Hand-over note after the visit to a workshop-tool distributor

Their customers are garages that service cars, vans and small lorries. Fitters lose time on spin-on oil filters that have seized: smooth steel cans, wet with oil, deep in the engine bay. They want one chain wrench for all of them. The old filter is scrap, so the wrench may mark it.

What they need:

- Fits every filter from 60 to 160 mm diameter, with no loose parts to change. Turned over, it must drive the other way.
- Takes a 300 N push in the middle of the hand without slipping on an oily can and without permanent bend.
- The loop is set by pulling the chain's tail. From any setting, one stroke of the handle must then tighten it.
- Released with one finger, at no more than 15 N.
- Often only 50 mm of the can is free along its length. With the handle straight, the wrench must work within that.
- The handle must fold at least 80 degrees to either side, out of the plane of the loop, and stay where it is put under its own weight. It must carry the full push at any fold.
- The hand must sit at least 25 mm back from the line of the head, away from the filter, to clear hoses. At least 100 mm of the handle needs a covering that an oily hand can hold.
- Laid out straight, with the chain hanging loose, no longer than 270 mm, to suit their tool drawers.
- No more than 1 kg.
- The chain must not come out of the tool in handling, even at a tug of 100 N.
- It lives in engine oil, road dirt and winter damp.

They expect to take 20,000 a year. Processes and suppliers are open.

# The design

**What the hand does to the chain**

Friction alone won't turn an oily can, so the push on the handle must also tighten the loop. A jaw fixed to the head tightens only by rocking on the can, which takes up little slack. I therefore hinge a toothed jaw to the head. The chain starts at the jaw's tip, goes round the filter and is locked in the head close to the hinge. Pushing the handle towards the jaw's back rocks the head about the jaw pin and draws the chain in.

The length budget is 270 mm. The jaw takes 54 mm ahead of its pin, the swivel sits 39 mm behind it, and the covered handle ends 149.5 mm behind the swivel: 242.5 mm in all. The middle of the hand is then 147 mm from the jaw pin, and 300 N gives 44 N·m about it. The locked roller lies 17 mm from the pin and the chain's line passes closer still. I estimate a tension of nine to fourteen times the hand force while the loop tightens, so I design for 14 × 300 = 4.2 kN.

**Which chain**

Simplex 06B breaks at 8.9 kN, only twice the load. Simplex 08B is strong enough, but its pitch is 12.7 mm, and every step of the lock leaves slack that the stroke must take up. Duplex 06B-2 breaks at 16.9 kN, four times the load, and keeps the pitch at 9.525 mm, or 3 mm of filter diameter per click. I take that, with straight plates.

On a 160 mm can the pitch line is about π × 168 = 528 mm round. The jaw replaces 50 mm of it, and about 14 mm more is needed to reach the lock: 492 mm. Fifty-four pitches give 514 mm.

**A lock that opens one way**

A fixed hook for the chain would be simpler, but the fitter would have to lift a link out and over it for each setting, blind. A sprung pawl lets him just pull the tail.

The lock has to bear on the rollers, because a tooth against the plates would bend a link over a corner. In each strand a fixed tooth on the head's bridge and a tooth on the pawl form a vee. Its throat is 4.4 mm and the roller is 6.35 mm, so the roller can't pass towards the loop. Both sets of teeth are 4.4 mm wide, which leaves 0.66 mm to each inner plate. The plates run in grooves beside the bridge's teeth, and the cheeks, 24 mm apart, guide the 23.2 mm pins with 0.4 mm each side.

The roller's push on the pawl passes about 2.7 mm from the pawl pin, on the closing side. Load therefore draws the pawl in, until a flat behind its teeth rests on the jaw's round root. The spring only has to return it: 0.7 mm wire, five coils of 8 mm mean diameter, wound up 60 degrees. That gives 206,000 × 0.7⁴ / (64 × 8 × 5) × 1.05 = 20 N·mm.

**Jaw and pins**

Three sharp teeth lie on a hollow of about 50 mm radius. A can over about 105 mm rests on the outer two, and a smaller one on the middle tooth and a neighbour. The jaw's tip is shaped like an inner link, so a standard connecting link joins the chain to it.

The jaw turns on a 6 mm slotted spring pin and the pawl on a 5 mm one. The jaw pin and the pawl pin each see about 4.5 kN at most, against some 26 and 17 kN in double shear. Spring pins need only drilled holes.

**Folding without giving way**

If the swivel pin lay parallel to the chain's pins, the working push would fold the handle, and it would need a lock. I turn it across them, so the push acts along the pin at every fold. The handle's fork straddles a 10 mm tongue on the head, and the fork's faces and a hardened 6 mm dowel share 300 × 108 = 32 N·m. Over 15 mm of engagement that is about 2.2 kN on a prong 16.5 mm long, 15 mm wide and 7 mm thick on average: roughly 300 MPa. The neck sees about 75 MPa.

To hold the fold, a ball detent would offer only its notches. Three disc springs in a pocket of the tongue press on the fork at any angle. Squeezed by 0.4 mm in all, they give about 400 N. At a friction of 0.1, with a radius of 3 mm at the last disc's inner edge and 6 mm on the tongue's other face, that is 360 N·mm, against about 170 from the handle's weight. The fork's slot floor meets the tongue's flared flanks at 93.5 degrees each way.

The bar is cranked 31 mm away from the filter, which sets the hand back.

**Making 20,000 a year**

Head, jaw, pawl and handle are 42CrMo4, hardened to 43 HRC, satin chromed and baked against hydrogen.

- The head, jaw and handle are drop forged with 5 degrees of draft. The handle's crank lies in its parting plane, so the die forms it and the bar needs no bending afterwards. The jaw's teeth are forged round and milled sharp. The head's passage, teeth and tongue are milled, so the bridge is shaped for a disc cutter to go round it.
- The fork's eyes are ground in line after hardening to 5.98 mm, a press fit on the dowel.
- The pawl is investment cast, since its narrow teeth and spring gap would be slow to mill, and then drilled.
- The grip is soft PVC, 1.5 mm thick, moulded over the plated bar. It covers both bends, which key it. The mould steadies the bar by a pin in its end, and this leaves a 3 mm hole in the grip.
- The pawl spring and the tail's pull loop are formed from wire.
- Chain, connecting link, spring pins, dowel and disc springs are bought.

**Putting it together**

The spring goes into the pawl, both go between the cheeks, and the pawl pin is driven. The jaw follows, with the spring's long leg in its slit, and then the jaw pin. The disc springs are laid in their pocket, the gripped handle is slid over them by a lead-in on the fork, and the dowel is pressed in. The chain is threaded through the head and joined to the jaw. Last, the pull loop is sprung into the chain's end bushes. It is 29.6 mm wide against the 24 mm passage, and its ends butt, so it can't easily be squeezed narrow.

**Check against the brief**

- 60 to 160 mm: met by calculation, with 492 of 514 mm of chain used at 160 and about 178 mm at 60. Turned over, the wrench drives the other way.
- 300 N without permanent bend: met by calculation. The worst bending stress I find is about 300 MPa, far below the yield of about 1,200 MPa at 43 HRC, and the fork sees the same moment at any fold. The rollers press much harder on the lock's narrow teeth, and may leave faint flats there; that pressure must be worked out before release.
- No slip on an oily can: to be tested. It depends on the teeth biting into the shell. Folded to 90 degrees, the push has 39 mm of lever about the jaw pin, not 147, so the grip there must be worked out too.
- One stroke tightens: to be tested. I estimate 14.4 mm of take-up at 160 mm and 21 mm at 60 mm, against about 10 mm of slack after a click. If the tail is held square to the handle on a small filter, the slack may reach 18 mm, which is a thin margin. The same pull at 160 mm has still to be calculated.
- One-finger release: estimated 8 to 13 N, to be tested.
- 50 mm along the can: met, 42.7 mm over the cheeks.
- Fold: met, 93.5 degrees each way against 80. Holding under its own weight is met by calculation.
- Hand set back 25 mm: met, 31 mm. Covering of 100 mm: length met, 119.5 mm. It's smooth, so an oily hand's hold is to be tested, and may need a texture.
- Length: met, 242.5 mm. Mass: met, 0.9 kg against 1 kg.
- 100 N tug on the chain: estimated 120 N to force the loop through, to be tested.
- Oil and damp: chrome, zinc and an oiled chain; to be tested. The pawl spring has no coating yet and needs one.

Three weak spots stay open. The head has no stop of its own for the jaw, whose back lands on the pawl's heel: it needs one, or a sum for the heel under full push. Over the last 18 degrees or so before that, the pawl can't lift enough to click, so the chain must be set and released with the handle rocked back; the distributor must be asked whether that suits the one-finger release. And the pawl's teeth barely reach past the rollers' crowns: they shut the vee, and the bridge's teeth do the standing between rollers. How play and wear affect that hold isn't worked out yet, and must be.

design.py (build123d, millimetres) builds the pieces and their assembly, and ends with product, the parts list, where each made piece names the folder of its shop programs. Its other words: bodies: what moves as one, the first standing still; joins: how the copies of a body hold; joints: a tree, each at 0 in the pose drawn; flexible: thin and springy; stops: copies that meet at the end of a range; springs: their two ends; order: each copy with the way it comes from, and how far; show: about six seconds of the product at work; stands: false if it is held, hung or bolted down; in_place: wound, tied or threaded where it sits; yearly: how many are made in a year; spec: the ratings, loads, sizes and flows of such a product.

FILE: design.py
"""Chain wrench with a swivel handle, for oil filters of 60 to 160 mm."""
from cmath import rect
from itertools import accumulate
from math import acos, atan2, degrees, hypot, radians, tan

from build123d import *


# Chain, ISO 606 06B-2 with straight plates
PITCH, STRAND = 9.525, 10.24
ROLLER_D, ROLLER_L, INNER_W = 6.35, 5.5, 5.72
BUSH_D, BUSH_BORE, PIN_D, PIN_L, RIVET_D = 4.8, 3.4, 3.28, 23.2, 3.5
PLATE_H, INNER_T, MIDDLE_T, OUTER_T, OUTER_Z = 8.2, 1.3, 1.6, 1.2, 9.45
CLIP_H, CLIP_T, CLIP_GROOVE, CLIP_PIN_END = 7.2, 0.6, 2.6, 12.4
CLIP_Z, CLIP_WINDOW, ENDS = OUTER_Z + OUTER_T + 0.05, (3.8, 9), [(0, 0), (PITCH, 0)]
FOLD = 120

# Head: the jaw pin is its origin, x runs to the handle, y to the loop
DRAFT, EDGE_R, PIN_PLAY, PIN_GRIP, PIN_CHAMFER = 5, 1.5, 0.2, 0.02, 0.4
PIVOT_PLAY = 0.4  # a spring pin opens again between the cheeks
HEAD_H, HEAD_FRONT, HEAD_CHIN, SHOULDER, LOBE_R, TRIM_W = 43, -9.5, -4, 28, 5, 4
AXIS_Y, BRIDGE_W, PASSAGE_W, LOBE_ARC = 1, 11, 24, (210, 315)  # the cheeks guide a 06B-2 chain within 0.4 each way
JAW_PIN_D, JAW_PIN_L, PAWL_PIN_D, PAWL_PIN_L, PAWL_AT = 6, 40, 5, 40, (2.5, -13.5)
SWIVEL_X, SWIVEL_D, SWIVEL_L, SWIVEL_STOP = 39, 6, 24, 93.5
TONGUE_X, TONGUE_W, TONGUE_R, TONGUE_FLARE, STOCK = 26, 10, 8, 7, 1

# Lock: in each strand a roller lies in the vee between a tooth of the bridge and one of the pawl, whose throat is 2 narrower than it
TOOTH_W = 4.4  # 0.66 clear of each inner plate of a 06B-2 chain
SEAT_TIP, SEAT_TIP_R, SEAT_ANGLE = (15, -1.3), 0.8, 20  # the seat slants, and so lets go when the pawl is lifted
RAMP_ANGLE, ENTRY_R, BRIDGE_X, BRIDGE_R = 52, 5, 21, 2  # the tooth's back, and the floor of the grooves for the chain's plates

# Swivel friction: DIN 2093 A 12.5 disc springs in series, drawn free; squeezed by 0.4 of their 0.9, they press with 400 N
DISCS, DISC_D, DISC_BORE, DISC_T, DISC_H = 3, 12.5, 6.2, 0.7, 1
POCKET_D, POCKET_DEPTH, FORK_PLAY, FORK_LEAD = 12.7, 2.4, 0.2, 1.2  # their pocket in the tongue, and the fork's lead-in over them

# Jaw: its pin is the origin, its tip lies along -x
JAW_L, JAW_W, TIP_R, TIP_ARC, JAW_EDGE = 50, 23, 4, (78, 257), 0.4
JAW_SWING = [-60, 34.5]  # a stroke takes up 14 mm of chain on the largest filter and 21 on the smallest; a click leaves about 10
RAKE, JAW_TEETH = 35, [((-4, 10.7), 9.4, 7), ((-17, 6), 4, 5), ((-33.5, 5), 7, 4.5)]  # square crests on a hollow of R50; length of back and face
ROOT_R, ROOT_ARC = 6.5, (90 - RAKE, -104)  # the pawl rests on it, and on a small filter the chain winds on it
JAW_BACK = [(-33, -6.5), (-11, -3.5), (-8, -5)]  # crown, hollow, heel
TIP_W, TIP_STEP, STEP_R, TIP_HOLE = 18.6, -42.5, 2, 3.5  # the lugs stand in for a 06B-2 inner link
SLOT_W, TIP_SLOT, ROOT_SLOT = 2, -40, -9.5

# Pawl: its pin is the origin
PAWL_W, KNUCKLE_R, CAST_R, PAWL_LIFT = PASSAGE_W - 0.4, 5.5, 0.5, 47
PAWL_BODY = [(10, 0), (4.5, 4), (0, 5), (-8, 2)]  # nose, brow, crown, heel
TOOTH, TOOTH_R = [(10.5, -3), (12.6, 3), (10, 9.8)], 2.5  # foot, chin, tip; the face is past centre, so that load draws the pawl in
REST_ANGLE, REST_L = 40, 8.5  # the flat behind each tooth that lies on the jaw's root
SPRING_GAP, WEB_AT, WEB_ANGLE = STRAND - TOOTH_W, 4, 26  # the floor that the spring bears on

# Pawl spring: 20 N mm on the closed pawl, 30 when the chain runs free
WIRE_D, COIL_R, COIL_PITCH, COILS, PRELOAD = 0.7, 4, 0.8, 5, 60
LONG_LEG, SHORT_LEG, JOGGLE, JOGGLE_R = 14, 4.5, (2.8, 4.7), 1.8

# Handle: the swivel pin is its origin
FORK_W, FORK_T, FORK_FRONT, FORK_BACK, FORK_R, NECK_X, NECK_R = 25, 15, -7, 12, 2.5, 23, 10
FORK_SLOT, FORK_FLOOR, FORK_EDGE = TONGUE_W + FORK_PLAY, 9.5, 1
FORK_BORE = SWIVEL_D - PIN_GRIP  # ground to 6 R6, a press fit on the ISO 8734 dowel's m6
BAR_W, BAR_FLAT, BAR_END, END_R = 14, 9, 148, 2
CRANK_X, CRANK, CRANK_ANGLE, CRANK_R = 39, 31, 49, 18
GRIP_X, GRIP_WALL = 30, 1.5
CENTRE_D, CENTRE_DEPTH = 3, 3  # a pin of the grip's mould holds the bar's end by this hole

# Tail loop: wider than the passage; its ends butt inside the chain, so that it can't be squeezed through
LOOP_WIRE, LOOP_R, LOOP_L, LOOP_SPLAY, LOOP_GAP, LOOP_BEND = 1.6, 14, 24.5, 20, 0.4, 3.2

LEAN, HEIGHT, JAW_ANGLE, LOOP_ANGLE = -63, 256, 13.5, -35
HEADINGS = [178, 145, 120, 121, 109, 120, 108, 113, 78, 79, 62, 38, 25, 10, 3, -5, -7, -18,
            -32, -56, -72, -74, -76, -76, -75, -72, -68, -67, -77, -69, -54, -55, -56, -69, -65, -60,
            -63, -67, -65, -68, -58, -63, -56, -56, -30, -46, -36, -38, -32, -39, -32, -39, -37, -84]
LINKS, LOOP_LINKS, PAWL_LINK = len(HEADINGS), 25, 28  # in all, ahead of the head, under the pawl

FEED, ROUND_START, TAUT = 5, 160, -62
CLICK = [(0.3, -5.5 + 6j, -10, 25, 3), (0.6, -5.2 + 3j, -12, 32, 25), (0.8, -3.2 + 0.8j, -9, 19, 33), (1, 0, 0, 0, 20), (1, 0, 0, 0, 0)]

SLOPE = tan(radians(DRAFT))
GROOVES = [(-PASSAGE_W / 2, -(STRAND + TOOTH_W) / 2), (-SPRING_GAP / 2, SPRING_GAP / 2), ((STRAND + TOOTH_W) / 2, PASSAGE_W / 2)]


def polar(radius, angle):
    return Vector(radius, 0).rotate(Axis.Z, angle)


def rim(part, *ways):
    """The edges round the faces that look these ways, or up and down, within their draft."""
    faces = [f for f in part.faces() if any(f.normal_at().dot(Vector(way)) > 0.99 for way in ways or ((0, 0, 1), (0, 0, -1)))]
    return [e for f in faces for e in f.edges() if sum(e in g.edges() for g in faces) == 1]


def drafted(low, high, reach=25):
    """An outline that spans low to high at the parting line, and narrows by the draft to both sides."""
    lean = reach * SLOPE
    return [(-reach, low + lean), (0, low), (reach, low + lean), (reach, high - lean), (0, high), (-reach, high - lean)]


def head_forging():
    """Cheeks, bridge and tongue, drafted along y from the handle's axis."""
    top, under, lean = AXIS_Y + BRIDGE_W / 2, AXIS_Y - BRIDGE_W / 2, BRIDGE_W / 2 * SLOPE
    lobe_front, lobe_back = (Vector(PAWL_AT) + polar(LOBE_R, a) for a in LOBE_ARC)
    with BuildPart() as head:
        with BuildSketch() as cheek:
            with BuildLine():
                Polyline(lobe_back, (lobe_back.X + under - lobe_back.Y, under), (SHOULDER - lean, under), (SHOULDER, AXIS_Y),
                         (SHOULDER - lean, top), (HEAD_FRONT + lean, top), (HEAD_FRONT, AXIS_Y),
                         (HEAD_FRONT + (AXIS_Y - HEAD_CHIN) * SLOPE, HEAD_CHIN), lobe_front)
                RadiusArc(lobe_front, lobe_back, -LOBE_R)
            make_face()
            fillet(cheek.vertices().filter_by(lambda v: v.Y > under - 1 and abs(v.Y - AXIS_Y) > 1), EDGE_R + 0.5)
        extrude(amount=HEAD_H / 2, both=True)
        with BuildSketch(Plane.YZ):
            with Locations((AXIS_Y, 0)):
                Polygon(*drafted(-HEAD_H / 2, HEAD_H / 2), align=None)
        extrude(amount=SWIVEL_X, both=True, mode=Mode.INTERSECT)
        fillet(rim(head.part), EDGE_R)
        Box(2 * SWIVEL_X, HEAD_H, HEAD_H - TRIM_W * SLOPE, mode=Mode.INTERSECT)  # the flat band where the flash is trimmed
        with BuildSketch(Plane.XZ.offset(-AXIS_Y)):
            eye = Vector(SWIVEL_X, 0) + polar(TONGUE_R, 90 - TONGUE_FLARE)
            flare = eye.Y + (eye.X - TONGUE_X) * tan(radians(TONGUE_FLARE))
            with BuildLine():
                Polyline(eye, (TONGUE_X, flare), (TONGUE_X, -flare), (eye.X, -eye.Y))
                ThreePointArc(eye, (SWIVEL_X + TONGUE_R, 0), (eye.X, -eye.Y))
            make_face()
        extrude(amount=TONGUE_W / 2 + STOCK, both=True, taper=DRAFT)
    return head.part


def bridge_corners(groove=False):
    """Top, front and bottom corner of the bridge, each with its radius: along a tooth, or along a groove beside it."""
    top, under = AXIS_Y + BRIDGE_W / 2, AXIS_Y - BRIDGE_W / 2
    (x, y), fall = SEAT_TIP, tan(radians(SEAT_ANGLE))
    bottom = ((x + (y - under) / fall, under), 0)
    if groove:
        return [((BRIDGE_X, top), ENTRY_R), ((BRIDGE_X, y - (BRIDGE_X - x) * fall), BRIDGE_R), bottom]
    return [((x + (top - y) / tan(radians(RAMP_ANGLE)), top), ENTRY_R), (SEAT_TIP, SEAT_TIP_R), bottom]


def passage(groove=False):
    """All that lies in front of the bridge."""
    top, front, bottom = (corner for corner, _ in bridge_corners(groove))
    with BuildSketch() as room:
        Polygon((-20, -20), (bottom[0], -20), bottom, front, top, (SHOULDER, top[1]), (SHOULDER, 20), (-20, 20), align=None)
        for corner, radius in bridge_corners(groove)[:2]:
            fillet(room.vertices().sort_by_distance(corner)[0], radius)
    return room.sketch


def make_head():
    with BuildPart() as head:
        add(head_forging())
        extrude(passage(), amount=PASSAGE_W / 2, both=True, mode=Mode.SUBTRACT)
        for low, high in GROOVES:
            extrude(Pos(0, 0, low) * passage(groove=True), amount=high - low, mode=Mode.SUBTRACT)
        with Locations(*[(TONGUE_X + 15, AXIS_Y + y * (TONGUE_W / 2 + 2)) for y in (-1, 1)]):
            Box(30, 4, HEAD_H, mode=Mode.SUBTRACT)
        Hole(JAW_PIN_D / 2)
        with Locations(PAWL_AT):
            Hole(PAWL_PIN_D / 2)
        with Locations(Plane((SWIVEL_X, AXIS_Y + TONGUE_W / 2, 0), z_dir=(0, 1, 0))):
            CounterBoreHole((SWIVEL_D + PIN_PLAY) / 2, POCKET_D / 2, POCKET_DEPTH)
    return head.part


def jaw_forging(stock=0):
    """The toothed shoe, drafted along y from the line through its two pins; with stock its crests are higher and round."""
    crown, hollow, heel = JAW_BACK
    tip_top, tip_under = (Vector(-JAW_L, 0) + polar(TIP_R, a) for a in TIP_ARC)
    root_top, root_under = (polar(ROOT_R, a) for a in ROOT_ARC)
    teeth = [Vector(crest) + step for crest, back, face in JAW_TEETH
             for step in (polar(back, -RAKE), polar(stock, 135 - RAKE), polar(face, -90 - RAKE))][1:]
    with BuildPart() as jaw:
        with BuildSketch() as side:
            with BuildLine():
                Polyline(root_top, *teeth, tip_top)
                ThreePointArc(tip_top, (-JAW_L - TIP_R, 0), tip_under)
                ThreePointArc(tip_under, crown, hollow)
                Polyline(hollow, heel, root_under)
                ThreePointArc(root_under, (ROOT_R, 0), root_top)
            make_face()
            rounded = teeth if stock else teeth[1::3] + teeth[2::3]
            fillet([side.vertices().sort_by_distance(p)[0] for p in (*rounded, hollow, heel)], EDGE_R)
        extrude(amount=JAW_W / 2, both=True)
        with BuildSketch(Plane.YZ):
            Polygon(*drafted(-JAW_W / 2, JAW_W / 2), align=None)
        extrude(amount=2 * JAW_L, both=True, mode=Mode.INTERSECT)
        fillet(rim(jaw.part), JAW_EDGE)
    return jaw.part


def make_jaw():
    with BuildPart() as jaw:
        add(jaw_forging())
        with BuildSketch(Plane.XZ):
            with Locations(*[(TIP_STEP - 10, z * (TIP_W / 2 + 5)) for z in (-1, 1)]):
                RectangleRounded(20, 10, STEP_R)
            with Locations((TIP_SLOT - 10, 0), (ROOT_SLOT + 10, 0)):
                Rectangle(20, SLOT_W)
        extrude(amount=JAW_W, both=True, mode=Mode.SUBTRACT)
        Hole((JAW_PIN_D + PIVOT_PLAY) / 2)
        with Locations((-JAW_L, 0)):
            Hole(TIP_HOLE / 2)
    return jaw.part


def pawl_gap():
    """The room for the spring between the knuckles."""
    with BuildPart() as gap:
        with BuildSketch(Plane.XZ.rotated((0, 0, WEB_ANGLE))):
            with Locations((WEB_AT - 10, 0)):
                RectangleRounded(20, SPRING_GAP, CAST_R)
        extrude(amount=15, both=True)
    return gap.part


def pawl_casting():
    back, belly = polar(KNUCKLE_R, -100), polar(KNUCKLE_R, -45)
    rest = polar(Vector(PAWL_AT).dot(polar(1, REST_ANGLE - 90)) - ROOT_R, REST_ANGLE + 90)
    with BuildPart() as pawl:
        with BuildSketch() as body:
            with BuildLine():
                Polyline(belly, *PAWL_BODY)
                knuckle = RadiusArc(belly, back, KNUCKLE_R)
                TangentArc(back, PAWL_BODY[-1], tangent=knuckle % 1)
            make_face()
            fillet([body.vertices().sort_by_distance(p)[0] for p in PAWL_BODY], 1)
        extrude(amount=PAWL_W / 2, both=True)
        fillet(rim(pawl.part), CAST_R)
        with BuildSketch(*[Plane.XY.offset(z * STRAND / 2) for z in (-1, 1)]) as tooth:
            Polygon((0, TOOTH[0][1]), *TOOTH, rest + polar(REST_L, REST_ANGLE), rest - polar(2, REST_ANGLE), align=None)
            fillet(tooth.vertices().filter_by(lambda v: v.X > 1), TOOTH_R)
        extrude(amount=TOOTH_W / 2, both=True)
        fillet(pawl.edges(Select.NEW), CAST_R)
        add(pawl_gap(), mode=Mode.SUBTRACT)
    return pawl.part


def make_pawl():
    with BuildPart() as pawl:
        add(pawl_casting())
        Hole((PAWL_PIN_D + PIVOT_PLAY) / 2)
    return pawl.part


def spring_path():
    """From the long leg, joggled into the jaw's slit, round the coil to the short leg."""
    rise = COILS * COIL_PITCH
    coil = Helix(COIL_PITCH, rise, COIL_R, center=(0, 0, -rise / 2), lefthand=True, mode=Mode.PRIVATE)
    knee = coil @ 0 - (coil % 0) * JOGGLE[0]
    with BuildLine() as path:
        FilletPolyline((COIL_R, LONG_LEG), (COIL_R, JOGGLE[1]), knee, coil @ 0, radius=JOGGLE_R)
        add(coil)
        Line(coil @ 1, coil @ 1 + (coil % 1) * SHORT_LEG)
    return path.wire()


def wire_along(path, diameter):
    with BuildPart() as wire:
        with BuildSketch(Plane(path @ 0, z_dir=path % 0)):
            Circle(diameter / 2)
        sweep(path=path)
    return wire.part


def make_pawl_spring():
    return wire_along(spring_path(), WIRE_D)


def bar(start, wall=0):
    """The cranked bar from start to its round end, or with a wall the grip's outside."""
    with BuildPart() as body:
        with BuildLine() as path:
            FilletPolyline((start - 1, 0), (CRANK_X, 0), (CRANK_X + CRANK / tan(radians(CRANK_ANGLE)), -CRANK),
                           (BAR_END + 2 * GRIP_WALL, -CRANK), radius=CRANK_R)
        with BuildSketch(Plane.YZ.offset(start - 1)) as section:
            with BuildLine():
                for y in (-1, 1):
                    ThreePointArc((y * BAR_FLAT / 2, FORK_T / 2), (y * BAR_W / 2, 0), (y * BAR_FLAT / 2, -FORK_T / 2))
                    Line((-BAR_FLAT / 2, y * FORK_T / 2), (BAR_FLAT / 2, y * FORK_T / 2))
            make_face()
            fillet(section.vertices(), END_R + 0.5)
            if wall:
                offset(amount=wall)
        sweep(path=path.wire())
        with BuildSketch(Plane.ZX):
            Polygon(*drafted(start, BAR_END + wall), align=None)
        extrude(amount=2 * CRANK, both=True, mode=Mode.INTERSECT)
        fillet(rim(body.part, (1, 0, 0)), END_R + wall)
        if wall:
            fillet(rim(body.part, (-1, 0, 0)), wall / 2)
    return body.part


def handle_forging():
    with BuildPart() as handle:
        with BuildSketch() as plan:
            half = [(FORK_FRONT, FORK_W / 2), (FORK_BACK, FORK_W / 2), (NECK_X, BAR_FLAT / 2), (NECK_X + 1, 0)]
            Polygon(*[(x, -y) for x, y in half], *half[-2::-1], align=None)
            fillet(plan.vertices().group_by(Axis.X)[1], NECK_R)
            fillet(plan.vertices().group_by(Axis.X)[0], FORK_R)
        extrude(amount=FORK_T / 2, both=True, taper=DRAFT)
        fillet(rim(handle.part), FORK_EDGE)
        add(bar(FORK_BACK))
    return handle.part


def make_handle():
    with BuildPart() as handle:
        add(handle_forging())
        with Locations((FORK_FLOOR - 10, 0)):
            Box(20, FORK_SLOT, 2 * FORK_T, mode=Mode.SUBTRACT)
        with BuildSketch(), Locations((FORK_FRONT, FORK_SLOT / 2)):
            RegularPolygon(FORK_LEAD, 4)
        extrude(amount=FORK_T, both=True, mode=Mode.SUBTRACT)
        with Locations(Plane.XZ):
            Hole(FORK_BORE / 2)
        with Locations(Plane.YZ.offset(BAR_END) * Pos(-CRANK, 0)):
            Hole(CENTRE_D / 2, CENTRE_DEPTH)
    return handle.part


def make_grip():
    with BuildPart() as grip:
        add(bar(GRIP_X, GRIP_WALL))
        add(bar(FORK_BACK), mode=Mode.SUBTRACT)
        with Locations(Plane.YZ.offset(BAR_END) * Pos(-CRANK, 0)):
            Hole(CENTRE_D / 2, CENTRE_DEPTH)
    return grip.part


def make_swivel_pin():
    # ISO 8734 type A: through hardened, since it shares the working moment with the fork's faces
    with BuildPart() as pin:
        Cylinder(SWIVEL_D / 2, SWIVEL_L)
        chamfer(pin.edges().filter_by(GeomType.CIRCLE), PIN_CHAMFER)
    return pin.part


def loop_path():
    """A bow whose two hooks enter the last bushes."""
    side = Vector(LOOP_L - LOOP_R, 0) + polar(LOOP_R, 90 + LOOP_SPLAY)
    mouth = side.Y - side.X * tan(radians(LOOP_SPLAY))
    with BuildLine() as path:
        FilletPolyline((0, LOOP_GAP / 2), (0, mouth), side, radius=LOOP_BEND)
        mirror(about=Plane.XZ)
        ThreePointArc(side, (LOOP_L, 0), (side.X, -side.Y))
    return path.wire()


def make_tail_loop():
    return wire_along(loop_path(), LOOP_WIRE)


def make_spring_pin(diameter, length):
    # DIN 1481: 0.4 to 0.7 over its drilled hole when free, drawn closed to a light press fit
    with BuildPart() as pin:
        Cylinder((diameter + PIN_GRIP) / 2, length)
        chamfer(pin.edges().filter_by(GeomType.CIRCLE), PIN_CHAMFER)
        Hole(0.3 * diameter)
        Box(diameter, 0.4, length, align=(Align.MIN, Align.CENTER, Align.CENTER), mode=Mode.SUBTRACT)
    return pin.part


def make_disc_spring():
    with BuildPart() as disc:
        with BuildSketch(Plane.XZ):
            Polygon((DISC_D / 2, 0), (DISC_D / 2, DISC_T), (DISC_BORE / 2, DISC_H), (DISC_BORE / 2, DISC_H - DISC_T), align=None)
        revolve(axis=Axis.Z)
    return disc.part


def plate(z, thickness, hole=0):
    """A chain plate from z upward, its first pin at the origin."""
    with BuildPart() as link:
        with BuildSketch(Plane.XY.offset(z)):
            SlotCenterPoint((PITCH / 2, 0), (PITCH, 0), PLATE_H)
            if hole:
                with Locations(ENDS):
                    Circle(hole / 2, mode=Mode.SUBTRACT)
        extrude(amount=thickness)
        chamfer(rim(link.part), 0.15)
    return link.part


def make_inner_link():
    """One strand: two plates, two bushes and two rollers."""
    with BuildPart() as link:
        add([plate(INNER_W / 2, INNER_T), plate(-INNER_W / 2 - INNER_T, INNER_T)])
        with Locations(ENDS):
            Cylinder(BUSH_D / 2, INNER_W)
            Cylinder(ROLLER_D / 2, ROLLER_L)
            Hole(BUSH_BORE / 2)
    return link.part


def make_outer_link():
    """Three plates riveted on two pins."""
    with BuildPart() as link:
        add([plate(OUTER_Z, OUTER_T), plate(-MIDDLE_T / 2, MIDDLE_T), plate(-OUTER_Z - OUTER_T, OUTER_T)])
        with Locations(ENDS):
            Cylinder(PIN_D / 2, PIN_L)
            with Locations(*[(0, 0, z * (PIN_L / 2 - 0.5)) for z in (-1, 1)]):
                Cylinder(RIVET_D / 2, 1)
        fillet(link.edges().filter_by(lambda e: abs(e.center().Z) > PIN_L / 2 - 0.01), 0.5)
    return link.part


def make_connecting_link():
    """One plate riveted on two pins that are grooved for the clip."""
    with BuildPart() as link:
        add(plate(-OUTER_Z - OUTER_T, OUTER_T))
        with Locations(ENDS):
            with Locations((0, 0, -PIN_L / 2)):
                for diameter, top in ((RIVET_D, 0.5 - OUTER_Z - OUTER_T), (PIN_D, CLIP_Z), (CLIP_GROOVE, CLIP_PIN_END)):
                    Cylinder(diameter / 2, top + PIN_L / 2, align=(Align.CENTER, Align.CENTER, Align.MIN))
            with Locations((0, 0, CLIP_PIN_END - 0.5)):
                Cylinder(PIN_D / 2, 1)
        fillet(link.edges().group_by(Axis.Z)[0] + link.edges().group_by(Axis.Z)[-1], 0.5)
    return link.part


def make_middle_plate():
    return plate(-MIDDLE_T / 2, MIDDLE_T, BUSH_BORE)


def make_cover_plate():
    return plate(OUTER_Z, OUTER_T, BUSH_BORE)


def make_spring_clip():
    with BuildPart() as clip:
        with BuildSketch(Plane.XY.offset(CLIP_Z)):
            SlotCenterPoint((PITCH / 2, 0), (PITCH, 0), CLIP_H)
            SlotCenterPoint((sum(CLIP_WINDOW) / 2, 0), (CLIP_WINDOW[1], 0), BUSH_BORE, mode=Mode.SUBTRACT)
            Circle(CLIP_GROOVE / 2, mode=Mode.SUBTRACT)
            Rectangle(CLIP_H + 1, 1, mode=Mode.SUBTRACT)
        extrude(amount=CLIP_T)
    return clip.part


def pins(headings, jaw_angle=JAW_ANGLE):
    """The chain's pins in the head's plane, as complex numbers."""
    return list(accumulate((rect(PITCH, radians(h)) for h in headings), initial=rect(-JAW_L, radians(jaw_angle))))


PINS = pins(HEADINGS)
HEAD = Pos(0, 0, HEIGHT) * Rot(90, 0, 0) * Rot(0, 0, LEAN)
PAWL = HEAD * Pos(PAWL_AT)
LEG_ANGLE = degrees(atan2(-PAWL_AT[1], -PAWL_AT[0]) - acos(((JAW_PIN_D + PAWL_PIN_D) / 2 + WIRE_D) / hypot(*PAWL_AT)))
SPRING = PAWL * Rot(0, 0, LEG_ANGLE) * Pos((PAWL_PIN_D + WIRE_D) / 2 - COIL_R, 0)  # its coil lies on the pawl pin, its long leg on the jaw pin
SWIVEL = HEAD * Pos(SWIVEL_X, AXIS_Y)
HANDLE = SWIVEL * Pos(0, FORK_PLAY / 2)  # the disc springs press the fork to one side

SQUEEZE = (DISCS * DISC_H - POCKET_DEPTH - FORK_PLAY) / (DISCS + 1)  # at each rim
STACK = [SWIVEL * Pos(0, TONGUE_W / 2 - POCKET_DEPTH + (k + 1) * (DISC_H - SQUEEZE) - DISC_H / 2) * Rot(180 * k - 90, 0, 0) * Pos(0, 0, -DISC_H / 2)
         for k in range(DISCS)]
LINK = [HEAD * Pos(p.real, p.imag) * Rot(0, 0, h) for p, h in zip(PINS, [*HEADINGS, LOOP_ANGLE])]

if __name__ == "__main__":
    inner_link, outer_link = make_inner_link(), make_outer_link()
    assembly = Compound(children=[
        HEAD * Rot(0, 0, JAW_ANGLE) * make_jaw(),  # Jaw-1
        HEAD * make_head(),  # Head-1
        HEAD * Pos(0, 0, (HEAD_H - TRIM_W * SLOPE - JAW_PIN_L) / 2) * Rot(0, 0, 45) * make_spring_pin(JAW_PIN_D, JAW_PIN_L),  # Jaw pin-1
        PAWL * Rot(0, 0, 45) * make_spring_pin(PAWL_PIN_D, PAWL_PIN_L),  # Pawl pin-1
        PAWL * make_pawl(),  # Pawl-1
        SPRING * make_pawl_spring(),  # Pawl spring-1
        HANDLE * make_handle(),  # Handle-1
        HANDLE * make_grip(),  # Grip-1
        HANDLE * Rot(90, 0, 0) * make_swivel_pin(),  # Swivel pin-1
        *[place * make_disc_spring() for place in STACK],  # Disc spring
        LINK[0] * make_connecting_link(),  # Connecting link-1
        LINK[0] * make_middle_plate(),  # Middle plate-1
        LINK[0] * make_cover_plate(),  # Cover plate-1
        LINK[0] * make_spring_clip(),  # Spring clip-1
        *[place * Pos(0, 0, z * STRAND / 2) * inner_link for place in LINK[1:LINKS:2] for z in (1, -1)],  # Inner link
        *[place * outer_link for place in LINK[2:LINKS:2]],  # Outer link
        LINK[LINKS] * Rot(90, 0, 0) * make_tail_loop(),  # Tail loop-1
    ])


def track(place):
    k, part = divmod(min(place, LINKS - 2), 1)
    return HEADINGS[int(k)] * (1 - part) + HEADINGS[int(k) + 1] * part


def drawn_through(clicks, part, off_seat, behind, ahead, lift, rock=0):
    feed, roller = clicks + part, PAWL_LINK - 1 - clicks
    places = [min(k * LOOP_LINKS / (LOOP_LINKS - feed), k + feed) for k in range(LINKS)]
    headings = [track(k) for k in places]
    for link, k in enumerate(places):
        circle = HEADINGS[LOOP_LINKS] + (ROUND_START + rock - HEADINGS[LOOP_LINKS]) * (1 - k / LOOP_LINKS)
        if not LOOP_LINKS <= k <= PAWL_LINK:
            headings[link] += ((circle if k < LOOP_LINKS else TAUT) - headings[link]) * min(2 * feed / FEED, 1)
    headings[roller - 1:roller + 1] = HEADINGS[PAWL_LINK - 1] + behind, HEADINGS[PAWL_LINK] + ahead
    in_loop = [(link, k) for link, k in enumerate(places) if k < LOOP_LINKS]
    for _ in range(20):
        gap = (PINS[PAWL_LINK] + off_seat - pins(headings, JAW_ANGLE + rock)[roller]) / PITCH
        for link, k in in_loop:
            headings[link] += degrees((gap / rect(1, radians(headings[link]))).imag) * min(LOOP_LINKS - k, 1) / len(in_loop)
    turns = [rock] + [h - posed for h, posed in zip(headings, HEADINGS)]
    return {"jaw": rock, "pawl": -lift, **{f"link {k}": round(turns[k + 1] - turns[k], 2) for k in range(LINKS)}}


def point(place, *at):
    return (place * Pos(at)).position


def hinge(name, on, place, **more):
    return {"name": name, "type": "hinge", "on": on, "moves": name, "at": place.position, "axis": place.z_axis.direction, **more}


LINK_COPIES = [["Connecting link-1", "Middle plate-1", "Cover plate-1", "Spring clip-1"]] + [
    [f"Inner link-{k}", f"Inner link-{k + 1}"] if k % 2 else [f"Outer link-{k // 2}"] for k in range(1, LINKS)]
DISC_COPIES = [f"Disc spring-{k + 1}" for k in range(DISCS)]
BENDS = [h - before for before, h in zip([JAW_ANGLE + 180, *HEADINGS], HEADINGS)]
FOLDS = [[-FOLD - min(bend, 0), FOLD - max(bend, 0)] for bend in BENDS]
UP, ALONG, ACROSS = (HEAD.z_axis.direction, HEAD.x_axis.direction, HEAD.y_axis.direction)
CHAIN = {"bought": "roller chain ISO 606 06B-2", "material": "steel C45"}  # rollers turn, and pins and bushes are case-hardened
JOINER = {"material": "steel C45", "finish": "#969495 steel"}
product = {
    "name": "Chain wrench",
    "yearly": 20000,
    "pieces": {
        "Jaw": {"folder": "jaw", "material": "alloy steel 42CrMo4", "finish": "satin chrome"},
        "Head": {"folder": "head", "material": "alloy steel 42CrMo4", "finish": "satin chrome"},
        "Pawl": {"folder": "pawl", "material": "alloy steel 42CrMo4", "finish": "satin chrome"},
        "Handle": {"folder": "handle", "material": "alloy steel 42CrMo4", "finish": "satin chrome"},
        "Grip": {"folder": "grip", "material": "PVC", "finish": "#f52a35 plastic"},  # soft, plasticised PVC
        "Pawl spring": {"folder": "pawl_spring", "material": "spring steel", "finish": "steel", "flexible": True},
        "Tail loop": {"folder": "tail_loop", "material": "spring steel", "finish": "zinc steel"},
        "Swivel pin": {"bought": "hardened dowel pin ISO 8734 6x24", "material": "bearing steel 100Cr6", "finish": "blackened steel"},
        "Jaw pin": {"bought": "spring pin DIN 1481 6x40", "material": "spring steel", "finish": "blackened steel"},
        "Pawl pin": {"bought": "spring pin DIN 1481 5x40", "material": "spring steel", "finish": "blackened steel"},
        "Disc spring": {"bought": "disc spring DIN 2093 A 12.5", "material": "spring steel", "finish": "blackened steel", "flexible": True},
        "Inner link": {**CHAIN, "finish": "#5a5859 steel"},
        "Outer link": {**CHAIN, "finish": "#969495 steel"},
        "Connecting link": {**JOINER, "bought": "connecting link ISO 606 06B-2, pin plate"},
        "Middle plate": {**JOINER, "bought": "connecting link ISO 606 06B-2, middle plate"},
        "Cover plate": {**JOINER, "bought": "connecting link ISO 606 06B-2, cover plate"},
        "Spring clip": {"bought": "connecting link ISO 606 06B-2, spring clip", "material": "spring steel", "finish": "#6b5a52 steel", "flexible": True},
    },
    "bodies": {
        "head": ["Head-1", "Jaw pin-1", "Pawl pin-1", *DISC_COPIES],
        "jaw": ["Jaw-1"],
        "pawl": ["Pawl-1"],
        "swivel": ["Handle-1", "Grip-1", "Swivel pin-1"],
        **{f"link {k}": copies for k, copies in enumerate(LINK_COPIES)},
        "tail loop": ["Tail loop-1"],
    },
    "joins": [["Jaw pin-1", "Head-1", "press"], ["Pawl pin-1", "Head-1", "press"], ["Swivel pin-1", "Handle-1", "press"],
              ["Grip-1", "Handle-1", "overmould"], ["Spring clip-1", "Connecting link-1", "snap"]],
    "joints": [
        hinge("jaw", "head", HEAD, range=JAW_SWING, holds_by="load"),
        hinge("pawl", "head", PAWL, range=[-PAWL_LIFT, 0]),
        hinge("swivel", "head", SWIVEL * Rot(90, 0, 0), range=[-SWIVEL_STOP, SWIVEL_STOP], holds_by=[DISC_COPIES[-1], "Handle-1"]),
        *[hinge(f"link {k}", f"link {k - 1}" if k else "jaw", LINK[k], range=FOLDS[k], limp=True) for k in range(LINKS)],
        hinge("tail loop", f"link {LINKS - 1}", LINK[LINKS], slack=True),
    ],
    "stops": [{"joint": "jaw", "at": JAW_SWING[1], "between": ["Jaw-1", "Pawl-1"]},
              *[{"joint": "pawl", "at": at, "between": ["Pawl-1", "Jaw-1"]} for at in (-PAWL_LIFT, 0)],
              *[{"joint": "swivel", "at": way * SWIVEL_STOP, "between": ["Handle-1", "Head-1"]} for way in (-1, 1)]],
    "springs": [{"copy": "Pawl spring-1", "from": ["head", point(SPRING, *spring_path() @ 0)], "to": ["pawl", point(SPRING, *spring_path() @ 1)]}],
    "order": [
        {"put": ["Head-1"]},
        {"group": "pawl", "steps": [{"put": ["Pawl-1"]}, {"put": ["Pawl spring-1"], "from": -ALONG, "travel": 20}]},
        {"put": ["@pawl"], "from": -ALONG, "travel": 35},
        {"put": ["Pawl pin-1"], "from": UP, "travel": 45},
        {"put": ["Jaw-1"], "from": -ALONG, "travel": 25},
        {"put": ["Jaw pin-1"], "from": UP, "travel": 45},
        *[{"put": [copy], "from": ACROSS, "travel": 10} for copy in DISC_COPIES],
        {"group": "handle", "steps": [{"put": ["Handle-1"]}, {"put": ["Grip-1"], "in_place": "poured"}]},
        {"put": ["@handle"], "from": ALONG, "travel": 25},
        {"put": ["Swivel pin-1"], "from": ACROSS, "travel": 30},
        {"put": [copy for copies in LINK_COPIES[1:] for copy in copies], "in_place": "threaded"},
        {"put": ["Middle plate-1"], "from": LINK[0].y_axis.direction, "travel": 12},
        {"put": ["Connecting link-1"], "from": -UP, "travel": 30},
        {"put": ["Cover plate-1"], "from": UP, "travel": 5},
        {"put": ["Spring clip-1"], "path": [LINK[0].x_axis.direction * 3.5, UP * 5]},
        {"put": ["Tail loop-1"], "in_place": "opened"},
    ],
    "show": [
        *[{"move": drawn_through(k, *stage), "seconds": 0.1, "steady": True} for k in range(FEED) for stage in CLICK],
        *[{"move": drawn_through(FEED - 1, *CLICK[-1], rock), "seconds": 0.08, "steady": True}
          for rock in (*range(-6, JAW_SWING[0], -6), *range(JAW_SWING[0], 31, 6), JAW_SWING[1])],
        {"move": {"swivel": 90}, "seconds": 1}, {"move": {"swivel": 0}, "seconds": 1},
    ],
    "stands": False,
    "spec": {"grams": 900, "loads": [{"on": "Grip-1", "newtons": 300, "way": -ACROSS, "at": point(HANDLE, BAR_END - 40, -CRANK, 0)}]},
}
